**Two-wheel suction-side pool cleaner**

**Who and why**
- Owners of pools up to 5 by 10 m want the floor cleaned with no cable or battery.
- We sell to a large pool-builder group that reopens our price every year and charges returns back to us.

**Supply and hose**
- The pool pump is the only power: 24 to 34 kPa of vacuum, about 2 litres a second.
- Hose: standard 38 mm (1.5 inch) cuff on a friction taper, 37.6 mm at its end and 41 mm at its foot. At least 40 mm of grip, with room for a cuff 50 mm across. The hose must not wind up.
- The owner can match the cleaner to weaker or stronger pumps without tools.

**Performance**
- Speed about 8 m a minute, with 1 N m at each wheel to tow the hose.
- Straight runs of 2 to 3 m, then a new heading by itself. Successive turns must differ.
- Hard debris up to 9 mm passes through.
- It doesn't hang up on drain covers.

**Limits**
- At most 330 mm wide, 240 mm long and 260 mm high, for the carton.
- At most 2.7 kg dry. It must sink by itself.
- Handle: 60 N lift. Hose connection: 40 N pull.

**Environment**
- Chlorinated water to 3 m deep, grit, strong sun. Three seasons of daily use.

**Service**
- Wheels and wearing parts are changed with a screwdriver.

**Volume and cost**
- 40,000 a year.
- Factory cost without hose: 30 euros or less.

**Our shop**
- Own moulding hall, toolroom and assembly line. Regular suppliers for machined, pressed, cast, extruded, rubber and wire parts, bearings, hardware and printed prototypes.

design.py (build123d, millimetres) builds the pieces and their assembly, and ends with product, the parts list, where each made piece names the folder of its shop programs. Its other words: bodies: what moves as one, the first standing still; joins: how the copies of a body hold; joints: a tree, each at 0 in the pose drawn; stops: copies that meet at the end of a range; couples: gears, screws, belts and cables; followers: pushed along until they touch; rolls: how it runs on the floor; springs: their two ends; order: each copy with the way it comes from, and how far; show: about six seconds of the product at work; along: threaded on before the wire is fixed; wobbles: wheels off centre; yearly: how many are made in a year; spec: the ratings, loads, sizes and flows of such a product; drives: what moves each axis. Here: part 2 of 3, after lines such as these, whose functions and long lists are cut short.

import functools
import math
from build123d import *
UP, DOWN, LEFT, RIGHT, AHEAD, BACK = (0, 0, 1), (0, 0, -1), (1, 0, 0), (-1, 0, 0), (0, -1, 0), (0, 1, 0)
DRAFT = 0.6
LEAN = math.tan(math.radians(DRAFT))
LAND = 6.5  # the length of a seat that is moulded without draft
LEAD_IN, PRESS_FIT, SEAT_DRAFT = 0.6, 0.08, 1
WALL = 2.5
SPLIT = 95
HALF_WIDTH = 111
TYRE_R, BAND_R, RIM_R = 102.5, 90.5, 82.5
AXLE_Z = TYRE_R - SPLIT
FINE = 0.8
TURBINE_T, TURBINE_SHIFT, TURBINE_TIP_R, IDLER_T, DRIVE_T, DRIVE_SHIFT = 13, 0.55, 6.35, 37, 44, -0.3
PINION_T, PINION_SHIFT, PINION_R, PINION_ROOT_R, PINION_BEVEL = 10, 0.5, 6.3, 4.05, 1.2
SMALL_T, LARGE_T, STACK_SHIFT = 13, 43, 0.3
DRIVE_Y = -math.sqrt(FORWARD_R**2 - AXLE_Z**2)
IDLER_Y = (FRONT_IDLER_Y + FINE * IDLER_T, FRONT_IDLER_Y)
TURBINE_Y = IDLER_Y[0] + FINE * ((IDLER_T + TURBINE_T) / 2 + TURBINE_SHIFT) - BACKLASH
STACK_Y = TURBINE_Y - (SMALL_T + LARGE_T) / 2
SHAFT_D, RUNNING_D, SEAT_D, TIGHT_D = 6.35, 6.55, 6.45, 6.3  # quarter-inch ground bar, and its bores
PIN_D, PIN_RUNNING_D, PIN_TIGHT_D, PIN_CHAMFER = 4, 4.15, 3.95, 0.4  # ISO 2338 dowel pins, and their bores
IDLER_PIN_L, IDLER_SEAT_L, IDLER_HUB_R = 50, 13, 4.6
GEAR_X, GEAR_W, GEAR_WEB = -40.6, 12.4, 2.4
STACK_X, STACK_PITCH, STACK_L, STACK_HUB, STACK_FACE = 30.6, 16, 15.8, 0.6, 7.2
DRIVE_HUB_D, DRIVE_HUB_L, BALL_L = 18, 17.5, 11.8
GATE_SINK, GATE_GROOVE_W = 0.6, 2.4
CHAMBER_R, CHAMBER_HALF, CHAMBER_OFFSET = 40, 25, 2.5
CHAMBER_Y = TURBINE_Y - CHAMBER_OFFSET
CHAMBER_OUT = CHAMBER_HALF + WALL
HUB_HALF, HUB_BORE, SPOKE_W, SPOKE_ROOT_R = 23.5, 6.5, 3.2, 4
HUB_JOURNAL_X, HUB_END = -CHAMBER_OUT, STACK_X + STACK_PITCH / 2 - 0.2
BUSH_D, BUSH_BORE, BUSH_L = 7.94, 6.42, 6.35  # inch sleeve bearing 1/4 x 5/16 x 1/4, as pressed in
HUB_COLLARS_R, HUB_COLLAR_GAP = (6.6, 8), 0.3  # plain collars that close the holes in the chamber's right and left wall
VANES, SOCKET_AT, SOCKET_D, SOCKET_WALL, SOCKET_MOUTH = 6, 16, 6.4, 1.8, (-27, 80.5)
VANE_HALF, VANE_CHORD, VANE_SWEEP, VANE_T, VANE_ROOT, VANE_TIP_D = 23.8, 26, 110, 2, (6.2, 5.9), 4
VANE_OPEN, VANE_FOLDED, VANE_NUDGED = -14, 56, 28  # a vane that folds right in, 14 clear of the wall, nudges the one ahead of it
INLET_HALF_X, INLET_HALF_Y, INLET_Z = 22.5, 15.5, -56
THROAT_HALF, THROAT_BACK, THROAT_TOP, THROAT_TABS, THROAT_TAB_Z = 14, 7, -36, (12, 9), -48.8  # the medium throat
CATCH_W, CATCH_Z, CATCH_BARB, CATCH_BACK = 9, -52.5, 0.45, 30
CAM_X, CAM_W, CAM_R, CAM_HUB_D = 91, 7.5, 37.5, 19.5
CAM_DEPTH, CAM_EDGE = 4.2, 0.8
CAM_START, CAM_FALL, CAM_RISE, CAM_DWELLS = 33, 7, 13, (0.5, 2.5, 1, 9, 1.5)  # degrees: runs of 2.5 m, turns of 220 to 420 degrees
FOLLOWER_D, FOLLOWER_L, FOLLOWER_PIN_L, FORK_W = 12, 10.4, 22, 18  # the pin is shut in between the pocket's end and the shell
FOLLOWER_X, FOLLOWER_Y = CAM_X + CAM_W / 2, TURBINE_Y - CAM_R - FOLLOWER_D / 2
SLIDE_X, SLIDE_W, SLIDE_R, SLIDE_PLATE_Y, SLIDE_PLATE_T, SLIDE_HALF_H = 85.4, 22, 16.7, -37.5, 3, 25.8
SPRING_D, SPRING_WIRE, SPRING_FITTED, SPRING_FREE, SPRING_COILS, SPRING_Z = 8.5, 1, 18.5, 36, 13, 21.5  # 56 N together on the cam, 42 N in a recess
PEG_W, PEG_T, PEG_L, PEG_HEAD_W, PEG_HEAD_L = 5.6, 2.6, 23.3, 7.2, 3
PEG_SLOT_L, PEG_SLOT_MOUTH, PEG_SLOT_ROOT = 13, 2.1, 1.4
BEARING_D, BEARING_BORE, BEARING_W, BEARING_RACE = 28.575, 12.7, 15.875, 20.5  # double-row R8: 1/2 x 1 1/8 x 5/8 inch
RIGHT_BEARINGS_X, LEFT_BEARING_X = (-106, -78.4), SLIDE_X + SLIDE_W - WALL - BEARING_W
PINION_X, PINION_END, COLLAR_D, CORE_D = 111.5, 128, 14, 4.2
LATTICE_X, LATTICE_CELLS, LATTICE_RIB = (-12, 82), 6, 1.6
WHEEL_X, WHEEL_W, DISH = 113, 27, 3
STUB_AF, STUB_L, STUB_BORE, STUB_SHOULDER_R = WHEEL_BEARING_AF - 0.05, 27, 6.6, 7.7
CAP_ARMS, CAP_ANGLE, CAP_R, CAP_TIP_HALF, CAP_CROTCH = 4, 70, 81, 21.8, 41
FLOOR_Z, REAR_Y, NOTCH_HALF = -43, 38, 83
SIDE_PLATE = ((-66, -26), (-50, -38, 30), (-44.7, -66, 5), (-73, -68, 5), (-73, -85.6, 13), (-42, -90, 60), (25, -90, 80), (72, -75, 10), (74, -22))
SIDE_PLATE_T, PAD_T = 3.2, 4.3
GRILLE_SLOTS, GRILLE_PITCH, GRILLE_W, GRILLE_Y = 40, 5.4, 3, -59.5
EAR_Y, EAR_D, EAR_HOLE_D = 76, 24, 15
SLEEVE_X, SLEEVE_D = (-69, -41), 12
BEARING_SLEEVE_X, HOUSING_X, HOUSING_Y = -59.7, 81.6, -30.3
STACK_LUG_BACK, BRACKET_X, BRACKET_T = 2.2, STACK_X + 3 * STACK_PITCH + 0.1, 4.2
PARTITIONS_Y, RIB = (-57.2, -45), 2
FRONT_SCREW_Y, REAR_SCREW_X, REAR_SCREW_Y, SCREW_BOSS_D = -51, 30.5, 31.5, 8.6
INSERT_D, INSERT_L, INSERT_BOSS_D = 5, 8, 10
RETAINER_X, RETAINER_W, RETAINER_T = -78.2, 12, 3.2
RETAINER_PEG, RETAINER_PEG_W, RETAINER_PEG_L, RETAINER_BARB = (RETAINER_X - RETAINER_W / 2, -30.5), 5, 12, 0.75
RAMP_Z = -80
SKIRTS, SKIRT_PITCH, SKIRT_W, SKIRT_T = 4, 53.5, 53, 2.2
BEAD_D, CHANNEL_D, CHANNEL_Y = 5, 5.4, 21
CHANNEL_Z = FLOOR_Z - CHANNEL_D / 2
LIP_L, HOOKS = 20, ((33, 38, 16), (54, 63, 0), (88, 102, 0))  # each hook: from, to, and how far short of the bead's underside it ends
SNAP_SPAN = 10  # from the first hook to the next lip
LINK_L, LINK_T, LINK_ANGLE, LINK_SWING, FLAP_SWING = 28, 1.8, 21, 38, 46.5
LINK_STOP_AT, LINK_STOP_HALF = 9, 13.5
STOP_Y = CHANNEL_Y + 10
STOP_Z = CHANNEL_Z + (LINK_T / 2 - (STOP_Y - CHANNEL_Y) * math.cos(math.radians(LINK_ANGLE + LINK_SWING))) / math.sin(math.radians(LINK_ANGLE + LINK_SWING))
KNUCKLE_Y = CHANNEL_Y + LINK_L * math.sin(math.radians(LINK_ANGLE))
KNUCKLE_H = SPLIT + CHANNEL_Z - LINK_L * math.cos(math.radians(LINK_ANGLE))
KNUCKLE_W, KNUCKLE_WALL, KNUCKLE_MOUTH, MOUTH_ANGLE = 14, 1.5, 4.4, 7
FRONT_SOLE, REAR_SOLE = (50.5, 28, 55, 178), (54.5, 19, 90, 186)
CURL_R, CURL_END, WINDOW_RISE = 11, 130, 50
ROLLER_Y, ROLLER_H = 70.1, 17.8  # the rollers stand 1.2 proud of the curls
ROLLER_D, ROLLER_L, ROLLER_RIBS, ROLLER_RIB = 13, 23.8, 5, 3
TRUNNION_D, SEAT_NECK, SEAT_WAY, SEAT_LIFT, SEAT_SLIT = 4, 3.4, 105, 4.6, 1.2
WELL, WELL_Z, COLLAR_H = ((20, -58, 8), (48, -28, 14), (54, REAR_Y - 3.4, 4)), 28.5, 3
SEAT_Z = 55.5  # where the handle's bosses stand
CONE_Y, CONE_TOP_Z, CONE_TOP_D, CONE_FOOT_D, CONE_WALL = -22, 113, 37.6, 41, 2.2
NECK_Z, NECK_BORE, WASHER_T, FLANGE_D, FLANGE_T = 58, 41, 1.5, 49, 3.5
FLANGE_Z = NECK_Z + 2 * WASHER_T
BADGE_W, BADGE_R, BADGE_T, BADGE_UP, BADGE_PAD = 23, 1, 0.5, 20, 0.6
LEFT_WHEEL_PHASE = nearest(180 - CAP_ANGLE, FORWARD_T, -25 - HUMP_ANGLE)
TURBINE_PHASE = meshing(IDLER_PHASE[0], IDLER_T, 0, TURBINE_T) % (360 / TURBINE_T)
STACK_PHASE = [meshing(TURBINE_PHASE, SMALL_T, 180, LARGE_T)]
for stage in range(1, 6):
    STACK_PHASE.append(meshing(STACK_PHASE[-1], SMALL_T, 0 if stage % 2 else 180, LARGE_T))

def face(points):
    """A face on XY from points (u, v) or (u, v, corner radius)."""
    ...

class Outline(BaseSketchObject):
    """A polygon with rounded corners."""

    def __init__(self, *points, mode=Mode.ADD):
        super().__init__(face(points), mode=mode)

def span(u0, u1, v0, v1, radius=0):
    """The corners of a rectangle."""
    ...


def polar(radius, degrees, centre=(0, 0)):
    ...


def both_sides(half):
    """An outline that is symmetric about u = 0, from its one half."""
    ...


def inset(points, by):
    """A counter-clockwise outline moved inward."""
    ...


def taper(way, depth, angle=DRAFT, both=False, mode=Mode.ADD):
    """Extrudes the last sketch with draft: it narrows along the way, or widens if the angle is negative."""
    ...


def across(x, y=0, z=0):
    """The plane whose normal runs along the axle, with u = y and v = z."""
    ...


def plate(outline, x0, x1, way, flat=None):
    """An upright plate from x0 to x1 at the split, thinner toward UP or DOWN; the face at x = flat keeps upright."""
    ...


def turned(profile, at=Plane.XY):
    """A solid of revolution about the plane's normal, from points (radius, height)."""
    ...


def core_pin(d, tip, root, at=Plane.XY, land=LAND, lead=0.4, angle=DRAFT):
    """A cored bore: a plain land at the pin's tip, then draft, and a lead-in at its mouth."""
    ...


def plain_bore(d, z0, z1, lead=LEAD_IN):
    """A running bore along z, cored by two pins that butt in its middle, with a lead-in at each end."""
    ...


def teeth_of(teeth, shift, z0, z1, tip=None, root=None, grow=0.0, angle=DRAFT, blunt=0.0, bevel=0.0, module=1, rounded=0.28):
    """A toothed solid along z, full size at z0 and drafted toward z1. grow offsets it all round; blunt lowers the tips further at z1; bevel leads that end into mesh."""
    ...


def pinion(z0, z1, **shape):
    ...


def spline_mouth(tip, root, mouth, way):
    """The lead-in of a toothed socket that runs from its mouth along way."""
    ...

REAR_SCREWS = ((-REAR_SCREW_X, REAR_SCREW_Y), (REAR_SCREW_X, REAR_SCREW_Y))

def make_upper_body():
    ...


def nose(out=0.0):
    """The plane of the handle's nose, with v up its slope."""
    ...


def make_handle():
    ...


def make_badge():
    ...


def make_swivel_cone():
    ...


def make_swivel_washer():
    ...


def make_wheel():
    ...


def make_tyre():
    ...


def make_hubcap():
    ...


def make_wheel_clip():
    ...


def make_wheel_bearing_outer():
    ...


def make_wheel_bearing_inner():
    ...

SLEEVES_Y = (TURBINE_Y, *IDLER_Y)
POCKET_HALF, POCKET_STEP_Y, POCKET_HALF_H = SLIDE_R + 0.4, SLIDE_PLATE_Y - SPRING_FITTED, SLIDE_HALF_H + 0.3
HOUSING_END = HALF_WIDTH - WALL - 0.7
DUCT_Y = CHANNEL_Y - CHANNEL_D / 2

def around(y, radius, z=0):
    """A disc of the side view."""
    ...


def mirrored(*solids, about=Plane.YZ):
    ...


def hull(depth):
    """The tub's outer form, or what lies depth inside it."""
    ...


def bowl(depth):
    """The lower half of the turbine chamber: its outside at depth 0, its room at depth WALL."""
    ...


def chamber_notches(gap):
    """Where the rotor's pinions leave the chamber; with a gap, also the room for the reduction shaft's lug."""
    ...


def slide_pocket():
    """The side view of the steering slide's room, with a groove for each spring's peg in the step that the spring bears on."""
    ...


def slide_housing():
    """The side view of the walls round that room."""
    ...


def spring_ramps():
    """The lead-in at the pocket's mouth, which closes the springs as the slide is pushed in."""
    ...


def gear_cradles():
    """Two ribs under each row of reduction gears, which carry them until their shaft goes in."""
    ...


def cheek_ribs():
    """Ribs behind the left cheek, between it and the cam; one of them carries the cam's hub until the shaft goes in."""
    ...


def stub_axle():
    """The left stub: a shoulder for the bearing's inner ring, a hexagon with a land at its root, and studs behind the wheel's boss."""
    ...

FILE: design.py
def tub_furniture():
    """Walls, bosses and plinths that stand on the tub's floor."""
    deep = -FLOOR_Z
    with BuildPart() as ribs:
        with BuildSketch():
            Outline(*span(-CHAMBER_OUT, CHAMBER_OUT, CHAMBER_Y - CHAMBER_R - WALL, REAR_Y - 1))
            for y in SLEEVES_Y:
                Outline(*span(-HALF_WIDTH, SLEEVE_X[1], y - SLEEVE_D / 2, y + SLEEVE_D / 2))
            Outline(*span(SLEEVE_X[1] - RIB, SLEEVE_X[1], PARTITIONS_Y[0] + 3, DUCT_Y - 1))
            Outline(*span(-CHAMBER_OUT, RIB - CHAMBER_OUT, PARTITIONS_Y[0], CHAMBER_Y - CHAMBER_R - 1))
            Outline(*span(-CHAMBER_OUT, HOUSING_X + 1, PARTITIONS_Y[0] - RIB / 2, PARTITIONS_Y[0] + RIB / 2))
            Outline(*span(CHAMBER_OUT - RIB, HOUSING_X + 1, PARTITIONS_Y[1] - RIB / 2, PARTITIONS_Y[1] + RIB / 2))
            Outline(*span(CHAMBER_OUT - RIB, CHAMBER_OUT, PARTITIONS_Y[1], CHAMBER_Y - CHAMBER_R - 1))
            Outline(*span(-RIB / 2, RIB / 2, PARTITIONS_Y[0], CHAMBER_Y - CHAMBER_R - 1))
            with Locations(RETAINER_PEG):
                Rectangle(RETAINER_PEG_W + 2 * WALL, RETAINER_PEG_W + 2 * (WALL + 1))
            for x, y, wall, d in ((0, FRONT_SCREW_Y, PARTITIONS_Y[0], INSERT_BOSS_D), *((*at, REAR_Y - 1, SCREW_BOSS_D) for at in REAR_SCREWS)):
                with Locations((x, y)):
                    Circle(d / 2)
                Outline(*span(x - d / 2, x + d / 2, *sorted((wall, y))))
            Outline(*span(-HALF_WIDTH, BEARING_SLEEVE_X, -100, DRIVE_Y + BEARING_D / 2 + WALL))
            Outline(*span(HOUSING_X, HALF_WIDTH, -100, HOUSING_Y))
        taper(DOWN, deep, -DRAFT)
        add(hull(WALL / 2), mode=Mode.INTERSECT)
    return ribs.part


def grille_slots():
    with BuildPart() as slots:
        with BuildSketch(Plane.XY.offset(-WALL)):
            with Locations((0, GRILLE_Y - 21)):
                with GridLocations(GRILLE_PITCH, 1, GRILLE_SLOTS, 1):
                    Rectangle(GRILLE_W - 0.3, 42)
        taper(DOWN, 32, -DRAFT)
    return slots.part


def underside_pockets():
    """What the lower mould half cores out from below."""
    with BuildPart() as under_chamber:
        with BuildSketch(Plane.XY.offset(FLOOR_Z - 0.01)):
            Outline(*span(-CHAMBER_HALF, CHAMBER_HALF, CHAMBER_Y - CHAMBER_R, -CHANNEL_Y - CHANNEL_D / 2 - WALL))
            Outline(*span(-CHAMBER_HALF, CHAMBER_HALF, CHANNEL_Y + CHANNEL_D / 2 + WALL, REAR_Y - WALL))
            with GridLocations(1, 2 * STOP_Y + RIB, 1, 2):
                Rectangle(LIP_L + 0.2, RIB + 0.2, mode=Mode.SUBTRACT)
            with Locations((0, -CHANNEL_Y)):
                with GridLocations(17.3, 1, 3, 1):
                    Rectangle(15.3, CHANNEL_D - 0.4)
        taper(UP, 23)
        add(chamber(WALL), mode=Mode.SUBTRACT)
    with BuildPart() as pockets:
        add(under_chamber.part)
        with BuildSketch(Plane.XY.offset(-SLEEVE_D / 2 - 0.3)):
            Outline(*span(WALL + 1 - HALF_WIDTH, SLEEVE_X[1] - WALL, IDLER_Y[1] - 3.5, IDLER_Y[1] + 3.5))
        taper(DOWN, -FLOOR_Z - SLEEVE_D / 2, -DRAFT)
        with BuildSketch(Plane.XY.offset(-POCKET_HALF_H - WALL - 0.2)):
            Outline(*span(HOUSING_X + WALL, HALF_WIDTH - WALL - 1, POCKET_STEP_Y + WALL, -STOP_Y - RIB - 0.5))
        taper(DOWN, 16, -DRAFT)
        with BuildSketch(Plane.XY.offset(-16)):
            with Locations(*REAR_SCREWS):
                Circle(2.1)
        taper(DOWN, -FLOOR_Z - 15, -DRAFT)
        with BuildSketch(Plane.XY.offset(-INSERT_L - 4)):
            with Locations((0, FRONT_SCREW_Y)):
                Circle(INSERT_BOSS_D / 2 - WALL)
        taper(DOWN, -FLOOR_Z - INSERT_L, -DRAFT)
        # the ledges that the retainer's barbs catch under
        with BuildSketch(Plane.XY.offset(0.1 - RETAINER_PEG_L)):
            with Locations(RETAINER_PEG):
                Rectangle(RETAINER_PEG_W + 0.8, RETAINER_PEG_W + 2 * RETAINER_BARB + 0.6)
        taper(DOWN, -FLOOR_Z - RETAINER_PEG_L + 1, -DRAFT)
    return pockets.part


def floor_windows():
    """Openings that let the water out when the cleaner is lifted."""
    with BuildPart() as windows:
        with BuildSketch(Plane.XY.offset(-22)):
            low, high = PARTITIONS_Y[0] + RIB, PARTITIONS_Y[1] - RIB
            Outline(*span(7, HOUSING_X - 6, low, high, 1))
            Outline(*span(4 - CHAMBER_OUT, -7, low, high, 1))
        taper(DOWN, 20, -DRAFT)
    return windows.part


def inlet():
    """The throat's seat, with notches for its tabs: they differ, so that it fits one way round."""
    with BuildPart() as duct:
        with BuildSketch(Plane.XY.offset(INLET_Z - 1)):
            Rectangle(2 * INLET_HALF_X, 2 * INLET_HALF_Y)
        taper(UP, 28)
        with BuildSketch(Plane.XY.offset(INLET_Z - 1)):
            for half, side in zip(THROAT_TABS, (-1, 1)):
                with Locations((0, side * (INLET_HALF_Y + 1))):
                    Rectangle(2 * half + 0.6, 6)
        extrude(amount=THROAT_TAB_Z - INLET_Z + 1)
    return duct.part


def hook_side(short):
    """The side view of a hook that curls under a rear skirt's bead."""
    centre = (CHANNEL_Y, CHANNEL_Z)
    tip, heel = polar(CHANNEL_D / 2, -90 - short, centre), CHANNEL_Z - CHANNEL_D / 2 - SKIRT_T
    return face([(DUCT_Y - 1, heel - 1), (tip[0], heel + 0.3, 1), tip, (DUCT_Y - 1, tip[1] + 2.5)]).cut(around(CHANNEL_Y, CHANNEL_D / 2, CHANNEL_Z)).faces().sort_by(SortBy.AREA)[-1]


def hook_windows():
    """The floor is open over each hook, for the steel that forms its seat."""
    with BuildPart() as windows:
        for x0, x1, _ in HOOKS:
            with BuildSketch(Plane.YZ.offset(x0 - 0.5)):
                Outline((DUCT_Y, CHANNEL_Z), (DUCT_Y - 0.1, FLOOR_Z + WALL + 0.5), (CHANNEL_Y + 0.8, FLOOR_Z + WALL + 0.5), (CHANNEL_Y + 0.3, CHANNEL_Z - 3.4), (DUCT_Y, CHANNEL_Z - 3.4))
            extrude(amount=x1 - x0 + 1)
        mirror(about=Plane.YZ)
        mirror(about=Plane.XZ)
    return windows.part


SLEEVE_FLOOR_X, SLEEVE_HOOP_X = RIGHT_BEARINGS_X[1] + BEARING_W, RIGHT_BEARINGS_X[0] + BEARING_W - 4


def sleeve_bore():
    """The seat of the right shaft's two bearings: one pin forms a land in each hoop of the sleeve."""
    neck = Solid.make_cylinder(BEARING_RACE / 2 + 1, BEARING_SLEEVE_X + 1.5 - SLEEVE_FLOOR_X, across(SLEEVE_FLOOR_X - 1, DRIVE_Y))
    return core_pin(BEARING_D - PRESS_FIT, SLEEVE_FLOOR_X, -HALF_WIDTH, across(0, DRIVE_Y), SLEEVE_FLOOR_X - SLEEVE_HOOP_X + LAND - 1, LEAD_IN, SEAT_DRAFT).fuse(neck)


def sleeve_window():
    """Between its two hoops the sleeve is open from above, and clear of the bearings."""
    r = BEARING_D / 2 + 0.4
    with BuildSketch() as side:
        with Locations((DRIVE_Y, 0)):
            Circle(r)
        Outline((DRIVE_Y - r, 0), (DRIVE_Y + r, 0), (DRIVE_Y + r + 0.4, r + 4), (DRIVE_Y - r - 0.4, r + 4))
    return plate(side.face(), SLEEVE_HOOP_X, SLEEVE_FLOOR_X - LAND + 1, DOWN)


def side_cores(side):
    """What a side slide cores out: side is 1 on the left, -1 on the right."""
    out, way = side * HALF_WIDTH, (side, 0, 0)
    with BuildPart() as cores:
        # the hollow of the ramp, and the window that the throat's catch snaps into
        with BuildSketch(across(out)):
            Outline(*span(-DUCT_Y + 2.3, DUCT_Y - 2.3, RAMP_Z - 2, FLOOR_Z))
        taper((-side, 0, 0), HALF_WIDTH - CHAMBER_HALF)
        add(ramp(WALL), mode=Mode.INTERSECT)
        with BuildSketch(across(side * (INLET_HALF_X - 1))):
            Outline(*span(-CATCH_W / 2 - 0.5, CATCH_W / 2 + 0.5, CATCH_Z - 0.1, CATCH_Z + 3.4))
        extrude(amount=5, dir=way)
        with BuildSketch(across(out, EAR_Y)):
            Circle(EAR_HOLE_D / 2)
        taper((-side, 0, 0), HALF_WIDTH - NOTCH_HALF + 1)
        add(core_pin(STUB_BORE, side * (HALF_WIDTH - PAD_T - 0.5), side * (HALF_WIDTH + STUB_L), across(0, 0, AXLE_Z)))
        if side < 0:
            add(core_pin(SEAT_D, SLEEVE_X[1] + 0.3, out, across(0, TURBINE_Y)))
            for y in IDLER_Y:
                step = SLEEVE_X[1] - IDLER_SEAT_L
                add([core_pin(PIN_TIGHT_D, SLEEVE_X[1] + 0.3, step - 1, across(0, y), land=IDLER_SEAT_L + 1, lead=1), core_pin(SEAT_D, step - 1, out, across(0, y), land=0)])
            for y in SLEEVES_Y[:2]:
                with BuildSketch(across(out)):
                    Outline(*span(y - 4.1, y + 4.1, FLOOR_Z - 3, -SLEEVE_D / 2 + 0.3))
                taper(LEFT, HALF_WIDTH + SLEEVE_X[1] - WALL)
            add(sleeve_bore())
        else:
            add(core_pin(TIGHT_D, HALF_WIDTH - PAD_T - 0.5, out, across(0, TURBINE_Y), lead=0))
            # the reduction shaft is pressed into its lug, and slides through its bracket
            add(core_pin(TIGHT_D, CHAMBER_HALF + 1, STACK_X + 1, across(0, STACK_Y), lead=0))
            add(core_pin(SEAT_D, STACK_X + 0.5, BRACKET_X + BRACKET_T + 0.1, across(0, STACK_Y), land=BRACKET_X + BRACKET_T - STACK_X, lead=LEAD_IN))
            add(core_pin(SHAFT_D + 3, BRACKET_X + BRACKET_T + 0.05, out, across(0, STACK_Y), land=0))
            with BuildSketch(across(HOUSING_X + WALL - 0.3)):
                add(slide_pocket())
            taper(LEFT, HALF_WIDTH - HOUSING_X - WALL + 0.3, -DRAFT)
            add(spring_ramps())
            with BuildSketch(across(HOUSING_X - 0.8, DRIVE_Y + 1.8)):
                SlotOverall(COLLAR_D + 5.5, COLLAR_D + 1.5)
            extrude(amount=4)
            # the window whose edge guides the roller on to the cam
            with BuildSketch(across(out)):
                Outline(*span(HOUSING_Y, FOLLOWER_Y + FOLLOWER_D / 2 + 0.3, -FOLLOWER_D / 2 - 1, 1))
            extrude(amount=-PAD_T)
    return cores.part


def ramp(depth):
    """The two ramps that lead from the side plates up to the throat, or what lies depth above their faces."""
    half = ((CHAMBER_HALF, INLET_Z + depth), (HALF_WIDTH + 2, RAMP_Z + depth), (HALF_WIDTH + 2, FLOOR_Z + 1))
    return Solid.extrude(Plane.XZ.offset(-30) * face(both_sides(half)), (0, -60, 0))


def side_plate(outline):
    return plate(outline, HALF_WIDTH - SIDE_PLATE_T - 0.3, HALF_WIDTH, DOWN, flat=HALF_WIDTH)


def make_lower_body():
    with BuildPart() as duct:
        with BuildSketch(Plane.XY.offset(FLOOR_Z + 0.5)):
            Rectangle(2 * HALF_WIDTH - 2, 2 * DUCT_Y)
        taper(DOWN, FLOOR_Z - RAMP_Z + 2)
        add(ramp(0), mode=Mode.INTERSECT)
    with BuildPart() as body:
        add(hull(0))
        # side plates that close the suction room, and the ramps between them
        add(mirrored(side_plate(face(SIDE_PLATE))))
        add(duct.part)
        add(hull(WALL), mode=Mode.SUBTRACT)
        add(tub_furniture())
        add(bowl(0))
        add(grille_slots(), mode=Mode.SUBTRACT)
        # cheeks that carry the stub axles, and the ears that locate the shell
        cheek = face([(-27, FLOOR_Z + 1), (31, FLOOR_Z + 1.6), (30, 0), (21, AXLE_Z + 13, 10), (-23, AXLE_Z + 13, 10), (-26, 0)])
        add(mirrored(plate(cheek, HALF_WIDTH - PAD_T, HALF_WIDTH, UP, flat=HALF_WIDTH)))
        ear = around(EAR_Y, EAR_D / 2).split(Plane.XZ, Keep.BOTTOM)
        add(mirrored(plate(ear, HALF_WIDTH - WALL, HALF_WIDTH, UP, flat=HALF_WIDTH), plate(ear, NOTCH_HALF, NOTCH_HALF + WALL, UP)))
        add([*mirrored(*stub_axle()), cheek_ribs()])
        # pin sleeves, the right shaft's sleeve and the slide's housing
        for y in SLEEVES_Y:
            with BuildSketch(across(SLEEVE_X[0], y)):
                Circle(SLEEVE_D / 2)
                Outline(*span(-9, 9, -9, 0), mode=Mode.SUBTRACT)
            extrude(amount=SLEEVE_X[1] - SLEEVE_X[0])
        add(plate(around(DRIVE_Y, BEARING_D / 2 + WALL), -HOUSING_END, BEARING_SLEEVE_X, UP, flat=-HOUSING_END))
        add(plate(slide_housing(), HOUSING_X, HOUSING_END, UP, flat=HOUSING_END))
        for side, outline in ((-1, around(DRIVE_Y, BEARING_D / 2 + WALL)), (1, slide_housing())):
            with BuildSketch(across(side * HOUSING_END)):
                add(outline)
                Outline(*span(-120, 0, 0, 40), mode=Mode.SUBTRACT)
            extrude(amount=WALL, dir=(side, 0, 0))
        # stop for the front idler's pin
        add(plate(around(IDLER_Y[1], IDLER_HUB_R), -CHAMBER_OUT, RIB - CHAMBER_OUT, UP))
        # lug and bracket of the reduction shaft; the gears push the shaft forward, so beyond the chamber's wall the lug has no back, which keeps its foot thin
        r, back = SLEEVE_D / 2, STACK_Y + STACK_LUG_BACK
        lug = face([(STACK_Y - r - 0.5, FLOOR_Z + 1), (STACK_Y + r + 0.5, FLOOR_Z + 1), (STACK_Y + r, 0), (STACK_Y - r, 0)]).fuse(around(STACK_Y, r)).face()
        behind = face([(back + 0.5, FLOOR_Z), (0, FLOOR_Z), (0, r + 1), (back, r + 1)])
        add([plate(lug, CHAMBER_HALF + 0.3, CHAMBER_OUT - 0.1, UP), plate(lug.cut(behind).face(), CHAMBER_HALF + 0.3, STACK_X - 0.3, UP)])
        bracket = face([(HOUSING_Y - 2.5, FLOOR_Z + 1.5), (STACK_Y + r + 1, FLOOR_Z + 1.5), (STACK_Y + r, 0), (HOUSING_Y - 2, 0)]).fuse(around(STACK_Y, r)).face()
        add(plate(bracket, BRACKET_X, BRACKET_X + BRACKET_T, UP))
        add(gear_cradles())
        add(bowl(WALL), mode=Mode.SUBTRACT)
        add(chamber_notches(0), mode=Mode.SUBTRACT)
        add(inlet(), mode=Mode.SUBTRACT)
        add(underside_pockets(), mode=Mode.SUBTRACT)
        add(floor_windows(), mode=Mode.SUBTRACT)
        # skirt channels: lips at the seams between the skirts, hooks between them
        add(hook_windows(), mode=Mode.SUBTRACT)
        hooks = [Solid.extrude(across(x0) * hook_side(short), (x1 - x0, 0, 0)) for x0, x1, short in HOOKS]
        add(mirrored(*mirrored(*hooks), about=Plane.XZ))
        with BuildSketch(Plane.XY.offset(CHANNEL_Z)):
            with GridLocations(SKIRT_PITCH, 2 * CHANNEL_Y + CHANNEL_D + SKIRT_T, SKIRTS + 1, 2):
                Rectangle(LIP_L, SKIRT_T)
            Rectangle(2 * HALF_WIDTH - 2, 100, mode=Mode.INTERSECT)
            # the lips stand back from the first hooks, so that the bead of the last skirt bends as it snaps in
            with GridLocations(2 * HOOKS[0][1], 1, 2, 1):
                Rectangle(2 * SNAP_SPAN, 100, mode=Mode.SUBTRACT)
        extrude(amount=CHANNEL_D / 2 + 0.5)
        # ribs that stop the brackets' swing
        with BuildSketch(Plane.XY.offset(STOP_Z)):
            with GridLocations(SKIRT_PITCH, 2 * STOP_Y + RIB, SKIRTS + 1, 2):
                Rectangle(LIP_L - 0.2, RIB - 0.1)
            Rectangle(2 * HALF_WIDTH - 2, 100, mode=Mode.INTERSECT)
        taper(UP, FLOOR_Z + 2 - STOP_Z, -DRAFT)
        add(sleeve_window(), mode=Mode.SUBTRACT)
        add([side_cores(1), side_cores(-1)], mode=Mode.SUBTRACT)
        # pilots for the two long screws, the insert's seat and the hole for the retainer's peg
        with BuildSketch():
            with Locations(*REAR_SCREWS):
                Circle(1.65)
        extrude(amount=-14, mode=Mode.SUBTRACT)
        add(core_pin(INSERT_D - PRESS_FIT, -INSERT_L - 1.5, 0, Plane((0, FRONT_SCREW_Y, 0)), land=INSERT_L + 1.5, lead=0.3), mode=Mode.SUBTRACT)
        with BuildSketch(Plane.XY.offset(-RETAINER_PEG_L)):
            with Locations(RETAINER_PEG):
                Rectangle(RETAINER_PEG_W + 0.25, RETAINER_PEG_W + 0.25)
        taper(UP, RETAINER_PEG_L + 0.5, -DRAFT, mode=Mode.SUBTRACT)
    return body.part


THROAT_WALL, THROAT_X, THROAT_Y = 1.6, INLET_HALF_X - 0.35, INLET_HALF_Y - 0.35
CATCH_CREST_Z = CATCH_Z + CATCH_BARB / math.tan(math.radians(CATCH_BACK)) + 0.2
NOZZLE = both_sides(((THROAT_HALF, THROAT_WALL + 0.4 - THROAT_Y, 2), (THROAT_HALF - 4, THROAT_BACK, 7)))


def chamber(grown):
    return Solid.make_cylinder(CHAMBER_R + grown, 2 * CHAMBER_OUT, across(-CHAMBER_OUT, CHAMBER_Y))


def throat_hollow():
    """The room round the nozzle, and the slits that free the two catches."""
    wall, x, y = THROAT_WALL, THROAT_X, THROAT_Y
    with BuildPart() as hollow:
        with BuildSketch(Plane.XY.offset(INLET_Z)):
            Rectangle(2 * (x - wall + 0.15), 2 * (y - wall))
            Outline(*inset(NOZZLE, -wall), mode=Mode.SUBTRACT)
        taper(UP, THROAT_TOP - INLET_Z)
        with BuildSketch(Plane.XY.offset(INLET_Z)):
            with GridLocations(2 * x, CATCH_W + 1.4, 2, 2):
                Rectangle(2 * wall + 0.6, 1.5)
        taper(UP, THROAT_TOP - INLET_Z)
        add(chamber(2.3), mode=Mode.SUBTRACT)
    return hollow.part


def make_throat():
    x, y = THROAT_X, THROAT_Y
    with BuildPart() as throat:
        with BuildSketch(Plane.XY.offset(THROAT_TAB_Z - 1)):
            Rectangle(2 * x, 2 * y)
        taper(UP, THROAT_TOP - THROAT_TAB_Z + 1)
        with BuildSketch(Plane.XY.offset(THROAT_TAB_Z - 1)):
            Rectangle(2 * x, 2 * y)
        taper(DOWN, THROAT_TAB_Z - 1 - INLET_Z)
        add([throat_hollow(), chamber(0.3)], mode=Mode.SUBTRACT)
        with BuildSketch(Plane.XY.offset(INLET_Z)):
            Outline(*NOZZLE)
        taper(UP, THROAT_TOP - INLET_Z, mode=Mode.SUBTRACT)
        # tabs that close the skirt channels
        with BuildSketch(Plane.XY.offset(THROAT_TAB_Z)):
            for half, side in zip(THROAT_TABS, (-1, 1)):
                Outline(*span(-half, half, side * (y - 1), side * (CHANNEL_Y - 0.2)))
        extrude(amount=-2)
        # a catch in each end wall, free between two slits. Suction seats the throat; a finger in the nozzle pulls it out over the sloped barbs
        with BuildSketch(Plane.XZ):
            root, crest = x - 0.5, INLET_HALF_X + CATCH_BARB
            Outline((root, CATCH_CREST_Z - 0.2 - (crest - root) / math.tan(math.radians(CATCH_BACK))), (crest, CATCH_CREST_Z - 0.2), (crest, CATCH_CREST_Z + 0.2), (root, CATCH_Z + 3.7))
            mirror(about=Plane.YZ)
        extrude(amount=CATCH_W / 2 - 0.5, both=True)
    return throat.part


# ---------------------------------------------------------------- skirts; each is drawn as it hangs in the rear row


def make_skirt_bracket():
    with BuildPart() as link:
        with BuildSketch(Plane.YZ):
            Outline(*span(-LINK_T / 2, LINK_T / 2, -LINK_L, 0))
            with Locations((0, 0), (0, -LINK_L)):
                Circle(BEAD_D / 2)
        extrude(amount=SKIRT_W / 2, both=True)
        # collars that keep the flap from sliding off
        with BuildSketch(Plane.YZ.offset(SKIRT_W / 2 - KNUCKLE_W - 0.5)):
            with Locations((0, -LINK_L)):
                Circle(BEAD_D / 2 + 1.2)
        extrude(amount=-2)
        mirror(about=Plane.YZ)
        # the ledge that stops its inward swing on the wall of the duct
        with BuildSketch(Plane.XZ):
            with Locations((0, -LINK_STOP_AT)):
                Rectangle(2 * LINK_STOP_HALF, LINK_T)
        slant = math.radians(LINK_ANGLE)
        taper(AHEAD, (CHANNEL_D / 2 + (LINK_STOP_AT - LINK_T / 2) * math.sin(slant)) / math.cos(slant))
    return link.part


def bow(centre, radius, start, end, thick=SKIRT_T):
    """A strip along an arc, with that radius outside."""
    arc = lambda r: Edge.make_three_point_arc(*(polar(r, a, centre) for a in (start, (start + end) / 2, end)))
    outer, inner = arc(radius), arc(radius - thick)
    return Face(Wire([outer, Edge.make_line(outer @ 1, inner @ 1), inner, Edge.make_line(inner @ 0, outer @ 0)]))


def sole_arcs(sole):
    """The two arcs of a flap, about its hinge: the centre and radius of its heel, and of its sole."""
    y, radius = sole[0] - KNUCKLE_Y, sole[1]
    return [((y, r - KNUCKLE_H), r) for r in (y + SKIRT_T / 2, radius)]


ROLLER_AT = (ROLLER_Y - KNUCKLE_Y, ROLLER_H - KNUCKLE_H)
FLAP_MIDDLE = SKIRT_W / 2 - KNUCKLE_W - 0.2


def flap_side(sole, rise, knuckle=False, curl=False, cheek=False):
    """The side view of a flap, about its hinge."""
    heel, (sole_at, sole_r) = sole_arcs(sole)
    curl_at = polar(sole_r - CURL_R, 270 + rise, sole_at)
    with BuildSketch() as side:
        if cheek:
            with Locations(curl_at):
                Circle(CURL_R - 1)
            Outline(polar(CURL_R - 1, 180, curl_at), polar(heel[1] - 1, 254, heel[0]), *(polar(sole_r - 1, 270 + rise * k / 5, sole_at) for k in range(6)))
            # The roller goes in under the curl and down into its seat, where an obstacle can't push it out. A slit lets the curl spring
            turn, neck = polar(SEAT_LIFT, SEAT_WAY, ROLLER_AT), SEAT_NECK / 2
            Outline(*span(0, turn[0], turn[1] - TRUNNION_D / 2 - 0.2, 2 * CURL_R), mode=Mode.SUBTRACT)
            with Locations(Location(ROLLER_AT, SEAT_WAY)):
                Circle(TRUNNION_D / 2 + 0.15, mode=Mode.SUBTRACT)
                Outline((0, -neck), (1.6, -neck), (SEAT_LIFT, -neck - 1.6), (2 * CURL_R, -neck - 1.6), (2 * CURL_R, neck + 1.6), (SEAT_LIFT, neck + 1.6), (1.6, neck), (0, neck), mode=Mode.SUBTRACT)
                Outline(*span(-CURL_R / 2, 0, -SEAT_SLIT / 2, SEAT_SLIT / 2), mode=Mode.SUBTRACT)
            add(bow(sole_at, sole_r - SKIRT_T / 2, 285, 270 + rise, SEAT_SLIT + SKIRT_T / 2), mode=Mode.SUBTRACT)
        add([bow(*heel, sole[3], 270), bow(sole_at, sole_r, 270, 270 + rise)], clean=True)
        if curl:
            add(bow(curl_at, CURL_R, rise - 90, CURL_END))
        if knuckle:
            Circle(CHANNEL_D / 2 + KNUCKLE_WALL)
            with PolarLocations(0, 1, 90 + MOUTH_ANGLE):
                mouth = KNUCKLE_MOUTH / 2
                Outline((0, -mouth), (1.8, -mouth), (5, -mouth - 3.4), (5, mouth + 3.4), (1.8, mouth), (0, mouth), mode=Mode.SUBTRACT)
        Circle(CHANNEL_D / 2, mode=Mode.SUBTRACT)
    return side.faces().sort_by(SortBy.AREA)[-1]


def flap(sole, curl):
    rise = sole[2]
    with BuildPart() as part:
        with BuildSketch(Plane.YZ):
            add(flap_side(sole, WINDOW_RISE if curl else rise))
            if curl:
                with Locations(ROLLER_AT):
                    Circle(ROLLER_D / 2 + 0.5, mode=Mode.SUBTRACT)
        extrude(amount=FLAP_MIDDLE + 1)
        # room for the bracket's collars
        with BuildSketch(Plane.YZ.offset(FLAP_MIDDLE + 1)):
            Circle(BEAD_D / 2 + 1.5)
        extrude(amount=-3.7, mode=Mode.SUBTRACT)
        add(plate(flap_side(sole, rise, True, curl, curl), FLAP_MIDDLE, FLAP_MIDDLE + SKIRT_T, UP, flat=FLAP_MIDDLE + SKIRT_T))
        with BuildSketch(Plane.YZ.offset(FLAP_MIDDLE + SKIRT_T)):
            add(flap_side(sole, rise, True, curl))
        taper(LEFT, SKIRT_W / 2 - FLAP_MIDDLE - SKIRT_T)
        mirror(about=Plane.YZ)
        if not curl:
            # a slot that lets water in
            with BuildSketch():
                with Locations((0, sole[0] - KNUCKLE_Y + 9)):
                    SlotOverall(2 * FLAP_MIDDLE - 3, 2.5)
            extrude(amount=-KNUCKLE_H, mode=Mode.SUBTRACT)
    return part.part


def make_front_flap():
    return flap(FRONT_SOLE, True)


def make_rear_flap():
    return flap(REAR_SOLE, False)


def make_skirt_roller():
    pitch = (ROLLER_L - ROLLER_RIB) / (ROLLER_RIBS - 1)
    with BuildPart() as roller:
        with BuildSketch(Plane.XZ):
            end = FLAP_MIDDLE + SKIRT_T + 0.5
            Outline((0, -end), (TRUNNION_D / 2, -end, 0.5), (TRUNNION_D / 2, end, 0.5), (0, end))
            with GridLocations(1, pitch, 1, ROLLER_RIBS):
                Outline((0, -ROLLER_RIB / 2), (ROLLER_D / 2, 0.2 - ROLLER_RIB / 2, 1), (ROLLER_D / 2, ROLLER_RIB / 2 - 0.2, 1), (0, ROLLER_RIB / 2))
        revolve(axis=Axis.Z)
    return roller.part


# ---------------------------------------------------------------- turbine and gears; z is the product's x


def gate_groove(z):
    """A groove across a thrust face at that height: the gate's stub lies sunk in it, and it lets water in."""
    return Solid.make_box(9, GATE_GROOVE_W, 2 * GATE_SINK, Plane((0, -GATE_GROOVE_W / 2, z - GATE_SINK)))


def sockets():
    """The vanes' sockets, whose flared mouths set their swing."""
    with BuildPart() as room:
        with BuildSketch():
            with PolarLocations(SOCKET_AT, VANES):
                Circle(SOCKET_D / 2)
                Outline((0, 0), *(polar(9, edge) for edge in SOCKET_MOUTH))
        taper(UP, HUB_HALF + 1, -DRAFT, both=True)
    return room.part


def make_turbine_hub():
    arms, collar = [], CHAMBER_OUT + 0.3
    for k in range(VANES):
        angle = k * 360 / VANES
        arms += [*(polar(math.hypot(SOCKET_AT, SPOKE_W / 2), angle + side * math.degrees(math.atan2(SPOKE_W / 2, SOCKET_AT))) for side in (-1, 1)), (*polar(SPOKE_W, angle + 180 / VANES), SPOKE_ROOT_R)]
    with BuildPart() as hub:
        with BuildSketch(Plane.XY.offset(HUB_HALF)):
            Outline(*arms)
            with PolarLocations(SOCKET_AT, VANES):
                Circle(SOCKET_D / 2 + SOCKET_WALL + HUB_HALF * LEAN)
        taper(DOWN, 2 * HUB_HALF)
        add(sockets(), mode=Mode.SUBTRACT)
        # a plain collar through each wall of the chamber, and beyond it the pinion
        with BuildSketch(Plane.XY.offset(HUB_HALF - 1)):
            Circle(HUB_COLLARS_R[1])
        taper(UP, collar - HUB_HALF + 1)
        with BuildSketch(Plane.XY.offset(-HUB_HALF)):
            Circle(HUB_COLLARS_R[0])
        taper(DOWN, collar - HUB_HALF)
        add(teeth_of(TURBINE_T, TURBINE_SHIFT, -collar, GEAR_X, TURBINE_TIP_R, grow=0.1, module=FINE))
        add(teeth_of(SMALL_T, STACK_SHIFT, collar, HUB_END, grow=0.08))
        # It runs on a moulded journal inside the drive pinion. The long pin's draft widens the other end, which takes a bush
        seat = HUB_END - GATE_SINK - BUSH_L
        add([core_pin(HUB_BORE, HUB_JOURNAL_X, GEAR_X, angle=SEAT_DRAFT), core_pin(HUB_BORE, HUB_JOURNAL_X, seat, land=0, lead=0)], mode=Mode.SUBTRACT)
        add([core_pin(BUSH_D - PRESS_FIT, seat, HUB_END, land=BUSH_L / 2, lead=0.2, angle=SEAT_DRAFT), gate_groove(HUB_END)], mode=Mode.SUBTRACT)
    return hub.part


def make_rotor_bush():
    with BuildPart() as bush:
        with BuildSketch(Plane.XZ):
            Outline((BUSH_BORE / 2, 0), (BUSH_D / 2 - 0.3, 0), (BUSH_D / 2, 0.5), (BUSH_D / 2, BUSH_L), (BUSH_BORE / 2, BUSH_L))
        revolve(axis=Axis.Z)
    return bush.part

VANE_R = VANE_CHORD / 2 / math.sin(math.radians(VANE_SWEEP / 2))


def make_vane():
    with BuildPart() as vane:
        with BuildSketch():
            add(bow((0, VANE_R), VANE_R + VANE_T / 2, -90, VANE_SWEEP - 90, VANE_T))
            SlotOverall(*VANE_ROOT, rotation=90)
            # a groove cores the root bead
            with Locations((-VANE_ROOT[1] / 2, 0)):
                SlotOverall(VANE_ROOT[1] - 0.4, VANE_T, mode=Mode.SUBTRACT)
            with Locations(polar(VANE_CHORD, VANE_SWEEP / 2)):
                Circle(VANE_TIP_D / 2)
        taper(UP, VANE_HALF, both=True)
    return vane.part


def vane_fold(angle):
    """How far the chamber's wall folds the vane whose socket stands at that angle."""
    for fold in range(VANE_OPEN, VANE_FOLDED):
        tip = polar(VANE_CHORD, angle + fold + VANE_SWEEP / 2, polar(SOCKET_AT, angle, (CHAMBER_OFFSET, 0)))
        if math.hypot(*tip) + VANE_TIP_D / 2 < CHAMBER_R - 0.05:
            return fold


def dished(outer, inner, face_z, floor_z):
    """The ring-shaped pocket between a gear's rim and its hub."""
    lean = abs(face_z - floor_z) * LEAN * 1.5
    return turned([(inner, face_z), (outer, face_z), (outer - lean, floor_z, 0.6), (inner + lean, floor_z, 0.6)])


def make_idler():
    middle = GEAR_W / 2
    with BuildPart() as idler:
        add(teeth_of(IDLER_T, 0, 0.5, GEAR_W - 0.5, FINE * (IDLER_T / 2 + 1.08), module=FINE))
        for face_z, floor_z in ((0, middle - GEAR_WEB / 2), (GEAR_W, middle + GEAR_WEB / 2)):
            add(dished(FINE * IDLER_T / 2 - 3.4, IDLER_HUB_R + 0.1, face_z, floor_z), mode=Mode.SUBTRACT)
        for z in (0, GEAR_W - 1):
            with BuildSketch(Plane.XY.offset(z)):
                Circle(IDLER_HUB_R)
            extrude(amount=1)
        add([plain_bore(PIN_RUNNING_D, 0, GEAR_W), gate_groove(0)], mode=Mode.SUBTRACT)
    return idler.part


RIGHT_SPLINE = (GEAR_X - DRIVE_HUB_L - 0.2, GEAR_X - 0.2)
RIGHT_MIDDLE = (sum(RIGHT_BEARINGS_X) + BEARING_W) / 2


def make_drive_gear():
    with BuildPart() as gear:
        add(teeth_of(DRIVE_T, DRIVE_SHIFT, GEAR_W, 0.6, grow=0.08, module=FINE))
        with BuildSketch(Plane.XY.offset(0.6)):
            Circle(DRIVE_HUB_D / 2)
        taper(DOWN, DRIVE_HUB_L + 0.6)
        add(dished(FINE * DRIVE_T / 2 - 3.6, DRIVE_HUB_D / 2 - 0.2, GEAR_W, 0.6 + GEAR_WEB), mode=Mode.SUBTRACT)
        # a close spline for the right shaft; a loose one, in which the left shaft can swing
        add(pinion(RIGHT_SPLINE[0] - GEAR_X, 0, grow=0.1), mode=Mode.SUBTRACT)
        add(pinion(GEAR_W, GEAR_WEB, grow=0.18, angle=1), mode=Mode.SUBTRACT)
        add([spline_mouth(PINION_R, PINION_ROOT_R, z, way) for z, way in ((-DRIVE_HUB_L, 1), (GEAR_W, -1))], mode=Mode.SUBTRACT)
    return gear.part


def make_reduction_gear():
    with BuildPart() as gear:
        add(teeth_of(LARGE_T, -STACK_SHIFT, STACK_HUB, STACK_HUB + STACK_FACE, angle=0))
        add(dished(LARGE_T / 2 - 4, 5.6, STACK_HUB, STACK_HUB + STACK_FACE - GEAR_WEB), mode=Mode.SUBTRACT)
        add(teeth_of(SMALL_T, STACK_SHIFT, STACK_HUB + STACK_FACE, STACK_L, angle=0))
        with BuildSketch():
            Circle(5.5)
        extrude(amount=STACK_HUB)
        add([plain_bore(RUNNING_D, 0, STACK_L), gate_groove(STACK_L)], mode=Mode.SUBTRACT)
    return gear.part


def cam_side(depth):
    """The cam's outline, or what lies depth inside it: the path of the roller's centre, with five recesses of unequal length, less the roller."""
    run = (360 - sum(CAM_DWELLS)) / len(CAM_DWELLS) - CAM_FALL - CAM_RISE
    high = CAM_R + FOLLOWER_D / 2
    low, start = high - CAM_DEPTH, CAM_START
    with BuildSketch() as side:
        with BuildLine():
            for dwell in CAM_DWELLS:
                for r0, r1, sweep in ((high, low, CAM_FALL), (low, low, dwell), (low, high, CAM_RISE), (high, high, run)):
                    ThreePointArc(*(polar(r0 + (r1 - r0) * share, start + sweep * share) for share in (0, 0.5, 1)))
                    start += sweep
        make_face()
        offset(amount=-FOLLOWER_D / 2 - depth)
    return side.face()


def make_cam():
    hub_x, socket = STACK_X + 2.5 * STACK_PITCH + STACK_HUB + STACK_FACE + 0.3 - CAM_X, STACK_L - STACK_HUB - STACK_FACE - 0.2
    end = HALF_WIDTH - PAD_T - 0.4 - CAM_X
    with BuildPart() as cam:
        with BuildSketch():
            add(cam_side(0))
        extrude(amount=CAM_W)
        with BuildSketch(Plane.XY.offset(GEAR_WEB)):
            add(cam_side(WALL + 0.3))
        extrude(amount=CAM_W, mode=Mode.SUBTRACT)
        # a chamfer that leads the roller on
        add(turned([(CAM_R - CAM_EDGE, CAM_W), (CAM_R + 1, CAM_W), (CAM_R + 1, CAM_W - CAM_EDGE - 1)]), mode=Mode.SUBTRACT)
        with BuildSketch():
            Circle(CAM_HUB_D / 2)
        taper(DOWN, -hub_x)
        with BuildSketch():
            Circle(5.7)
        taper(UP, end)
        # the last gear's pinion is the spline that turns it
        add(teeth_of(SMALL_T, STACK_SHIFT, hub_x, hub_x + socket, grow=0.14, angle=1), mode=Mode.SUBTRACT)
        add(spline_mouth(SMALL_T / 2 + STACK_SHIFT + 1, SMALL_T / 2 + STACK_SHIFT - 1.3, hub_x, 1), mode=Mode.SUBTRACT)
        add(core_pin(SMALL_T - 2.4, 0, hub_x + socket, land=0, lead=0), mode=Mode.SUBTRACT)
        add([plain_bore(SEAT_D, 0, end), gate_groove(end)], mode=Mode.SUBTRACT)
    return cam.part


def make_right_shaft():
    r, seat = BEARING_BORE / 2, BEARING_BORE / 2 + 0.02
    outer, inner = RIGHT_BEARINGS_X
    with BuildPart() as shaft:
        with BuildSketch(Plane.XZ):
            Outline((0, -PINION_X), (r, -PINION_X), (seat, outer), (seat, outer + BEARING_W), (COLLAR_D / 2, outer + BEARING_W), (COLLAR_D / 2, inner), (seat, inner),
                    (seat, inner + BEARING_W), (r, RIGHT_SPLINE[0]), (0, RIGHT_SPLINE[0]))
        revolve(axis=Axis.Z)
        add([pinion(-PINION_X, -PINION_END, bevel=PINION_BEVEL), pinion(*RIGHT_SPLINE, grow=-0.02, blunt=0.25, bevel=PINION_BEVEL)])
        add([core_pin(CORE_D, RIGHT_MIDDLE, end, land=0, lead=0) for end in (-PINION_END, RIGHT_SPLINE[1])], mode=Mode.SUBTRACT)
    return shaft.part


LEFT_SPLINE = (GEAR_X + GEAR_WEB + 0.4 + BALL_L, GEAR_X + GEAR_WEB + 0.4)


def make_left_shaft():
    r, end = BEARING_BORE / 2, PINION_X
    cell, rail = (LATTICE_X[1] - LATTICE_X[0]) / LATTICE_CELLS, r - 2
    with BuildPart() as shaft:
        with BuildSketch(Plane.XZ):
            Outline((0, LEFT_SPLINE[0]), (r, LEFT_SPLINE[0]), (r, LEFT_BEARING_X - 3), (COLLAR_D / 2, LEFT_BEARING_X - 3), (COLLAR_D / 2, LEFT_BEARING_X), (r + 0.02, LEFT_BEARING_X), (r + 0.02, LEFT_BEARING_X + BEARING_W), (r, end), (0, end))
        revolve(axis=Axis.Z)
        add([pinion(end, PINION_END, bevel=PINION_BEVEL), pinion(*LEFT_SPLINE, angle=1.5, blunt=0.6)])
        # the lattice: diamonds and triangles cored from both sides down to a web
        for side in (1, -1):
            with BuildSketch(Plane.XZ.offset(side)):
                rib = LATTICE_RIB / 2
                for k in range(LATTICE_CELLS):
                    z = LATTICE_X[0] + k * cell
                    Outline(*inset(((0, z), (rail, z + cell / 2), (0, z + cell), (-rail, z + cell / 2)), rib))
                    for u in (rail, -rail) if k else ():
                        Outline((u, z - cell / 2 + 2), (u, z + cell / 2 - 2), (math.copysign(rib * 1.2, u), z))
            extrude(amount=side * r, mode=Mode.SUBTRACT)
        add([core_pin(CORE_D - 0.4, LATTICE_X[0] - 1, LEFT_SPLINE[1], land=0, lead=0), core_pin(CORE_D - 0.2, LATTICE_X[1] + 1, PINION_END, land=0, lead=0)], mode=Mode.SUBTRACT)
    return shaft.part


def make_shaft_bearing_outer():
    with BuildPart() as ring:
        with BuildSketch(Plane.XZ):
            Outline((BEARING_RACE / 2 + 0.05, 0), (BEARING_D / 2, 0, 0.8), (BEARING_D / 2, BEARING_W, 0.8), (BEARING_RACE / 2 + 0.05, BEARING_W))
        revolve(axis=Axis.Z)
    return ring.part


def make_shaft_bearing_inner():
    with BuildPart() as ring:
        with BuildSketch(Plane.XZ):
            Outline((BEARING_BORE / 2, 0, 0.3), (BEARING_RACE / 2, 0), (BEARING_RACE / 2, BEARING_W), (BEARING_BORE / 2, BEARING_W, 0.3))
        revolve(axis=Axis.Z)
    return ring.part


# ---------------------------------------------------------------- steering slide, about its bearing's axis at its inner face

SLIDE_FACE, SLIDE_MIDDLE = SLIDE_PLATE_Y - DRIVE_Y, FOLLOWER_X - SLIDE_X
FORK_Y, FORK_GAP = FOLLOWER_Y - DRIVE_Y, FOLLOWER_L + 0.5
PEG_TIP = SLIDE_FACE - PEG_L - PEG_HEAD_L
PEG_SLOT = both_sides(((PEG_SLOT_MOUTH / 2, 0), (PEG_SLOT_ROOT / 2, PEG_SLOT_L, 0.6)))


def slide_hollow():
    """The room for the roller, which goes on as a hollow down to the bearing's ring."""
    with BuildPart() as hollow:
        with BuildSketch(Plane.XZ.offset(-FORK_Y - FOLLOWER_D / 2)):
            with Locations((SLIDE_MIDDLE, 0)):
                Rectangle(FORK_GAP + 0.1, 2 * (SLIDE_R - WALL))
        taper(AHEAD, FORK_Y + FOLLOWER_D / 2 - 10)
        add(Solid.make_cylinder(SLIDE_R, 30, across(-1)), mode=Mode.SUBTRACT)
    return hollow.part


def make_steering_slide():
    back = SLIDE_FACE + SLIDE_PLATE_T
    with BuildSketch() as arm:
        Circle(SLIDE_R)
        Outline(*span(0, back, -SLIDE_R, SLIDE_R))
        # the plate that the springs push, whose ends run in the pocket, and the fork for the roller
        Outline(*span(SLIDE_FACE, back, -SLIDE_HALF_H, SLIDE_HALF_H, 0.8))
        with Locations((FORK_Y, 0)):
            Circle(PIN_D / 2 + WALL)
    with BuildPart() as slide:
        for way, depth in ((RIGHT, SLIDE_MIDDLE), (LEFT, FORK_W - SLIDE_MIDDLE)):
            with BuildSketch(across(SLIDE_MIDDLE)):
                add(arm.face())
            taper(way, depth)
        with BuildSketch(across(FORK_W)):
            Circle(SLIDE_R - 0.15)
        taper(LEFT, SLIDE_W - FORK_W)
        # pegs that guide the springs, and whose heads keep them on and half closed while the slide is out
        with BuildSketch(Plane.XY.offset(SPRING_Z)):
            with Locations((SLIDE_MIDDLE, SLIDE_FACE)):
                Outline(*both_sides(((PEG_W / 2, 1), (PEG_W / 2, -PEG_L), (PEG_HEAD_W / 2, -PEG_L), (PEG_HEAD_W / 2, -PEG_L - 0.6), (PEG_W / 2 - 0.6, -PEG_L - PEG_HEAD_L))))
            # a slot lets the head close as the spring is pushed over it
            with Locations((SLIDE_MIDDLE, PEG_TIP)):
                Outline(*PEG_SLOT, mode=Mode.SUBTRACT)
        peg = extrude(amount=PEG_T / 2, both=True)
        mirror(peg, about=Plane.XY)
        # the bearing's lip is outboard, so that the bearing is shut in between the lip and the shaft's collar
        add([slide_hollow(), core_pin(BEARING_D - PRESS_FIT, SLIDE_W - WALL, 0, across(0), angle=SEAT_DRAFT)], mode=Mode.SUBTRACT)
        with BuildSketch(across(SLIDE_W)):
            Circle(BEARING_RACE / 2 + 1.2)
        extrude(amount=-WALL - 1, mode=Mode.SUBTRACT)
        add(across(0, FORK_Y) * plain_bore(PIN_TIGHT_D, 0, FORK_W, PIN_CHAMFER), mode=Mode.SUBTRACT)
    return slide.part


def make_follower_roller():
    half, r = FOLLOWER_L / 2, FOLLOWER_D / 2
    with BuildPart() as roller:
        with BuildSketch(Plane.XZ):
            Outline((0, -half), (r - half * LEAN, -half, 0.8), (r, 0), (r - half * LEAN, half, 0.8), (0, half))
        revolve(axis=Axis.Z)
        add([plain_bore(PIN_RUNNING_D, -half, half), gate_groove(half)], mode=Mode.SUBTRACT)
    return roller.part


def make_slide_spring():
    with BuildPart() as spring:
        with BuildSketch():
            Circle(SPRING_D / 2)
            Circle(SPRING_D / 2 - SPRING_WIRE, mode=Mode.SUBTRACT)
        extrude(amount=SPRING_FITTED)
    return spring.part


# ---------------------------------------------------------------- shafts, retainer and screws

TURBINE_SHAFT_L, STACK_SHAFT_L, SHAFT_CHAMFER = 189.5, 64.6, 0.6


def rod(length, d=SHAFT_D, ends=SHAFT_CHAMFER):
    with BuildPart() as shaft:
        Cylinder(d / 2, length, align=(Align.CENTER, Align.CENTER, Align.MIN))
        chamfer(shaft.edges().filter_by(GeomType.CIRCLE), ends)
    return shaft.part


def make_turbine_shaft():
    return rod(TURBINE_SHAFT_L)


def make_reduction_shaft():
    return rod(STACK_SHAFT_L)


def make_idler_pin():
    return rod(IDLER_PIN_L, PIN_D, PIN_CHAMFER)


def make_follower_pin():
    return rod(FOLLOWER_PIN_L, PIN_D, PIN_CHAMFER)


def make_shaft_retainer():
    half, peg, catch = RETAINER_W / 2, RETAINER_PEG_W / 2, -RETAINER_PEG_L
    with BuildPart() as retainer:
        with BuildSketch(Plane.YZ):
            Outline(*span(IDLER_Y[1] - SLEEVE_D / 2, TURBINE_Y + SLEEVE_D / 2, 0, RETAINER_T))
        taper(LEFT, half, both=True)
        # a tongue in each pin's channel
        with BuildSketch(Plane.YZ):
            with Locations(*((y, 0) for y in SLEEVES_Y)):
                Rectangle(2.2, SHAFT_D - 0.6)
        taper(LEFT, half)
        # the tab that a blade lifts it by, and the split, barbed peg that holds it down
        with BuildSketch(Plane.YZ):
            Outline(*span(TURBINE_Y + 4, TURBINE_Y + SLEEVE_D / 2 + 5, 0.6, RETAINER_T - 0.4))
            prong = ((1, 1), (1, catch - 3), (peg - 0.4, catch - 3), (peg + RETAINER_BARB, catch - 0.7), (peg + RETAINER_BARB, catch - 0.2), (peg, catch), (peg, 1))
            for side in (1, -1):
                Outline(*((RETAINER_PEG[1] + side * y, z) for y, z in prong))
        extrude(amount=peg, both=True)
    return retainer.part


def pan_screw(d, length, head_d, head_h, point):
    """A cross-recessed pan head screw, the face under its head at z = 0."""
    with BuildPart() as screw:
        with BuildSketch(Plane.XZ):
            Outline((0, -length), (d / 2 - point[0], -length), (d / 2, point[1] - length), (d / 2, 0), (head_d / 2, 0), (head_d / 2, head_h * 0.45), (head_d * 0.31, head_h), (0, head_h))
        revolve(axis=Axis.Z)
        with BuildSketch(Plane.XY.offset(head_h)):
            Rectangle(d * 1.05, 1)
            Rectangle(1, d * 1.05)
        extrude(amount=-head_h * 0.65, mode=Mode.SUBTRACT)
    return screw.part


def make_front_screw():
    return pan_screw(4, 35, 8, 3.1, (0.45, 0.5))  # ISO 7045 M4


def make_handle_screw():
    return pan_screw(4.2, 70, 8, 3.5, (1.7, 3.4))


def make_insert():
    with BuildPart() as insert:
        with BuildSketch():
            Circle(INSERT_D / 2)
            Circle(2, mode=Mode.SUBTRACT)
        extrude(amount=-INSERT_L)
    return insert.part


# ---------------------------------------------------------------- where everything stands


def on_body(x=0.0, y=0.0, z=0.0):
    return Location((x, y, SPLIT + z))


def on_axis(x, y, phase=0.0, z=0.0):
    """On an axis across the body, turned by phase."""
    return across(x, y, SPLIT + z).location * Rot(0, 0, phase)


def on_wheel(side, out=0.0, phase=0.0):
    """On the axle, out from the wheel's inner face; side is 1 on the left, -1 on the right."""
    return Plane((side * (WHEEL_X + out), 0, TYRE_R), x_dir=(0, side, 0), z_dir=(side, 0, 0)).location * Rot(0, 0, phase)


def point(place, *at):
    return list((place * Pos(*at)).position)


WHEEL_PHASES = {-1: CAP_ANGLE, 1: LEFT_WHEEL_PHASE}
SIDES = (-1, 1)
SKIRT_PLACES = [Rot(0, 0, turn) * Pos((k - (SKIRTS - 1) / 2) * SKIRT_PITCH * (-1 if turn else 1), 0, 0) for turn in (180, 0) for k in range(SKIRTS)]
BRACKET_PLACES = [place * Pos(0, CHANNEL_Y, SPLIT + CHANNEL_Z) * Rot(LINK_ANGLE, 0, 0) for place in SKIRT_PLACES]
FLAP_PLACES = [place * Pos(0, KNUCKLE_Y, KNUCKLE_H) for place in SKIRT_PLACES]
ROLLER_PLACES = [place * across(0, *ROLLER_AT).location for place in FLAP_PLACES[:SKIRTS]]
VANE_ANGLES = [TURBINE_PHASE + k * 360 / VANES for k in range(VANES)]
VANE_FOLDS = [vane_fold(angle) for angle in VANE_ANGLES]
VANE_PLACES = [on_axis(0, TURBINE_Y, angle) * Pos(SOCKET_AT, 0, 0) * Rot(0, 0, fold) for angle, fold in zip(VANE_ANGLES, VANE_FOLDS)]
STACK_PLACES = [on_axis(STACK_X + k * STACK_PITCH / 2, TURBINE_Y if k % 2 else STACK_Y, phase) for k, phase in enumerate(STACK_PHASE)]
BEARING_PLACES = [on_axis(x, DRIVE_Y) for x in (*RIGHT_BEARINGS_X, LEFT_BEARING_X)]
SPRING_PLACES = [on_body(FOLLOWER_X, POCKET_STEP_Y, z) * Rot(-90, 0, 0) for z in (SPRING_Z, -SPRING_Z)]
FOLLOWER_PLACE = on_axis(FOLLOWER_X, FOLLOWER_Y)

if __name__ == "__main__":
    wheel, tyre, hubcap, clip = make_wheel(), make_tyre(), make_hubcap(), make_wheel_clip()
    wheel_outer, wheel_inner, shaft_outer, shaft_inner = make_wheel_bearing_outer(), make_wheel_bearing_inner(), make_shaft_bearing_outer(), make_shaft_bearing_inner()
    vane, idler, idler_pin, reduction_gear, spring = make_vane(), make_idler(), make_idler_pin(), make_reduction_gear(), make_slide_spring()
    bracket, front_flap, rear_flap, roller = make_skirt_bracket(), make_front_flap(), make_rear_flap(), make_skirt_roller()
    washer, handle_screw = make_swivel_washer(), make_handle_screw()
    assembly = Compound(children=[
        on_body() * make_lower_body(),  # Lower body-1
        on_body() * make_upper_body(),  # Upper body-1
        on_body() * make_handle(),  # Handle-1
        on_body() * nose(BADGE_PAD).location * Pos(0, BADGE_UP, 0) * make_badge(),  # Badge-1
        on_body(0, FRONT_SCREW_Y) * make_insert(),  # Insert-1
        on_body(0, FRONT_SCREW_Y, WELL_Z) * make_front_screw(),  # Front screw-1
        *[on_body(x, y, SEAT_Z + WALL) * handle_screw for x, y in REAR_SCREWS],  # Handle screw
        *[on_body(0, CONE_Y, NECK_Z + k * WASHER_T) * washer for k in range(2)],  # Swivel washer
        on_body(0, CONE_Y, FLANGE_Z) * make_swivel_cone(),  # Swivel cone-1
        on_body() * make_throat(),  # Throat-1
        on_axis(0, TURBINE_Y, TURBINE_PHASE) * make_turbine_hub(),  # Turbine hub-1
        on_axis(HUB_END - GATE_SINK - BUSH_L, TURBINE_Y) * make_rotor_bush(),  # Rotor bush-1
        *[place * vane for place in VANE_PLACES],  # Vane
        on_axis(RETAINER_X + 0.2, TURBINE_Y) * make_turbine_shaft(),  # Turbine shaft-1
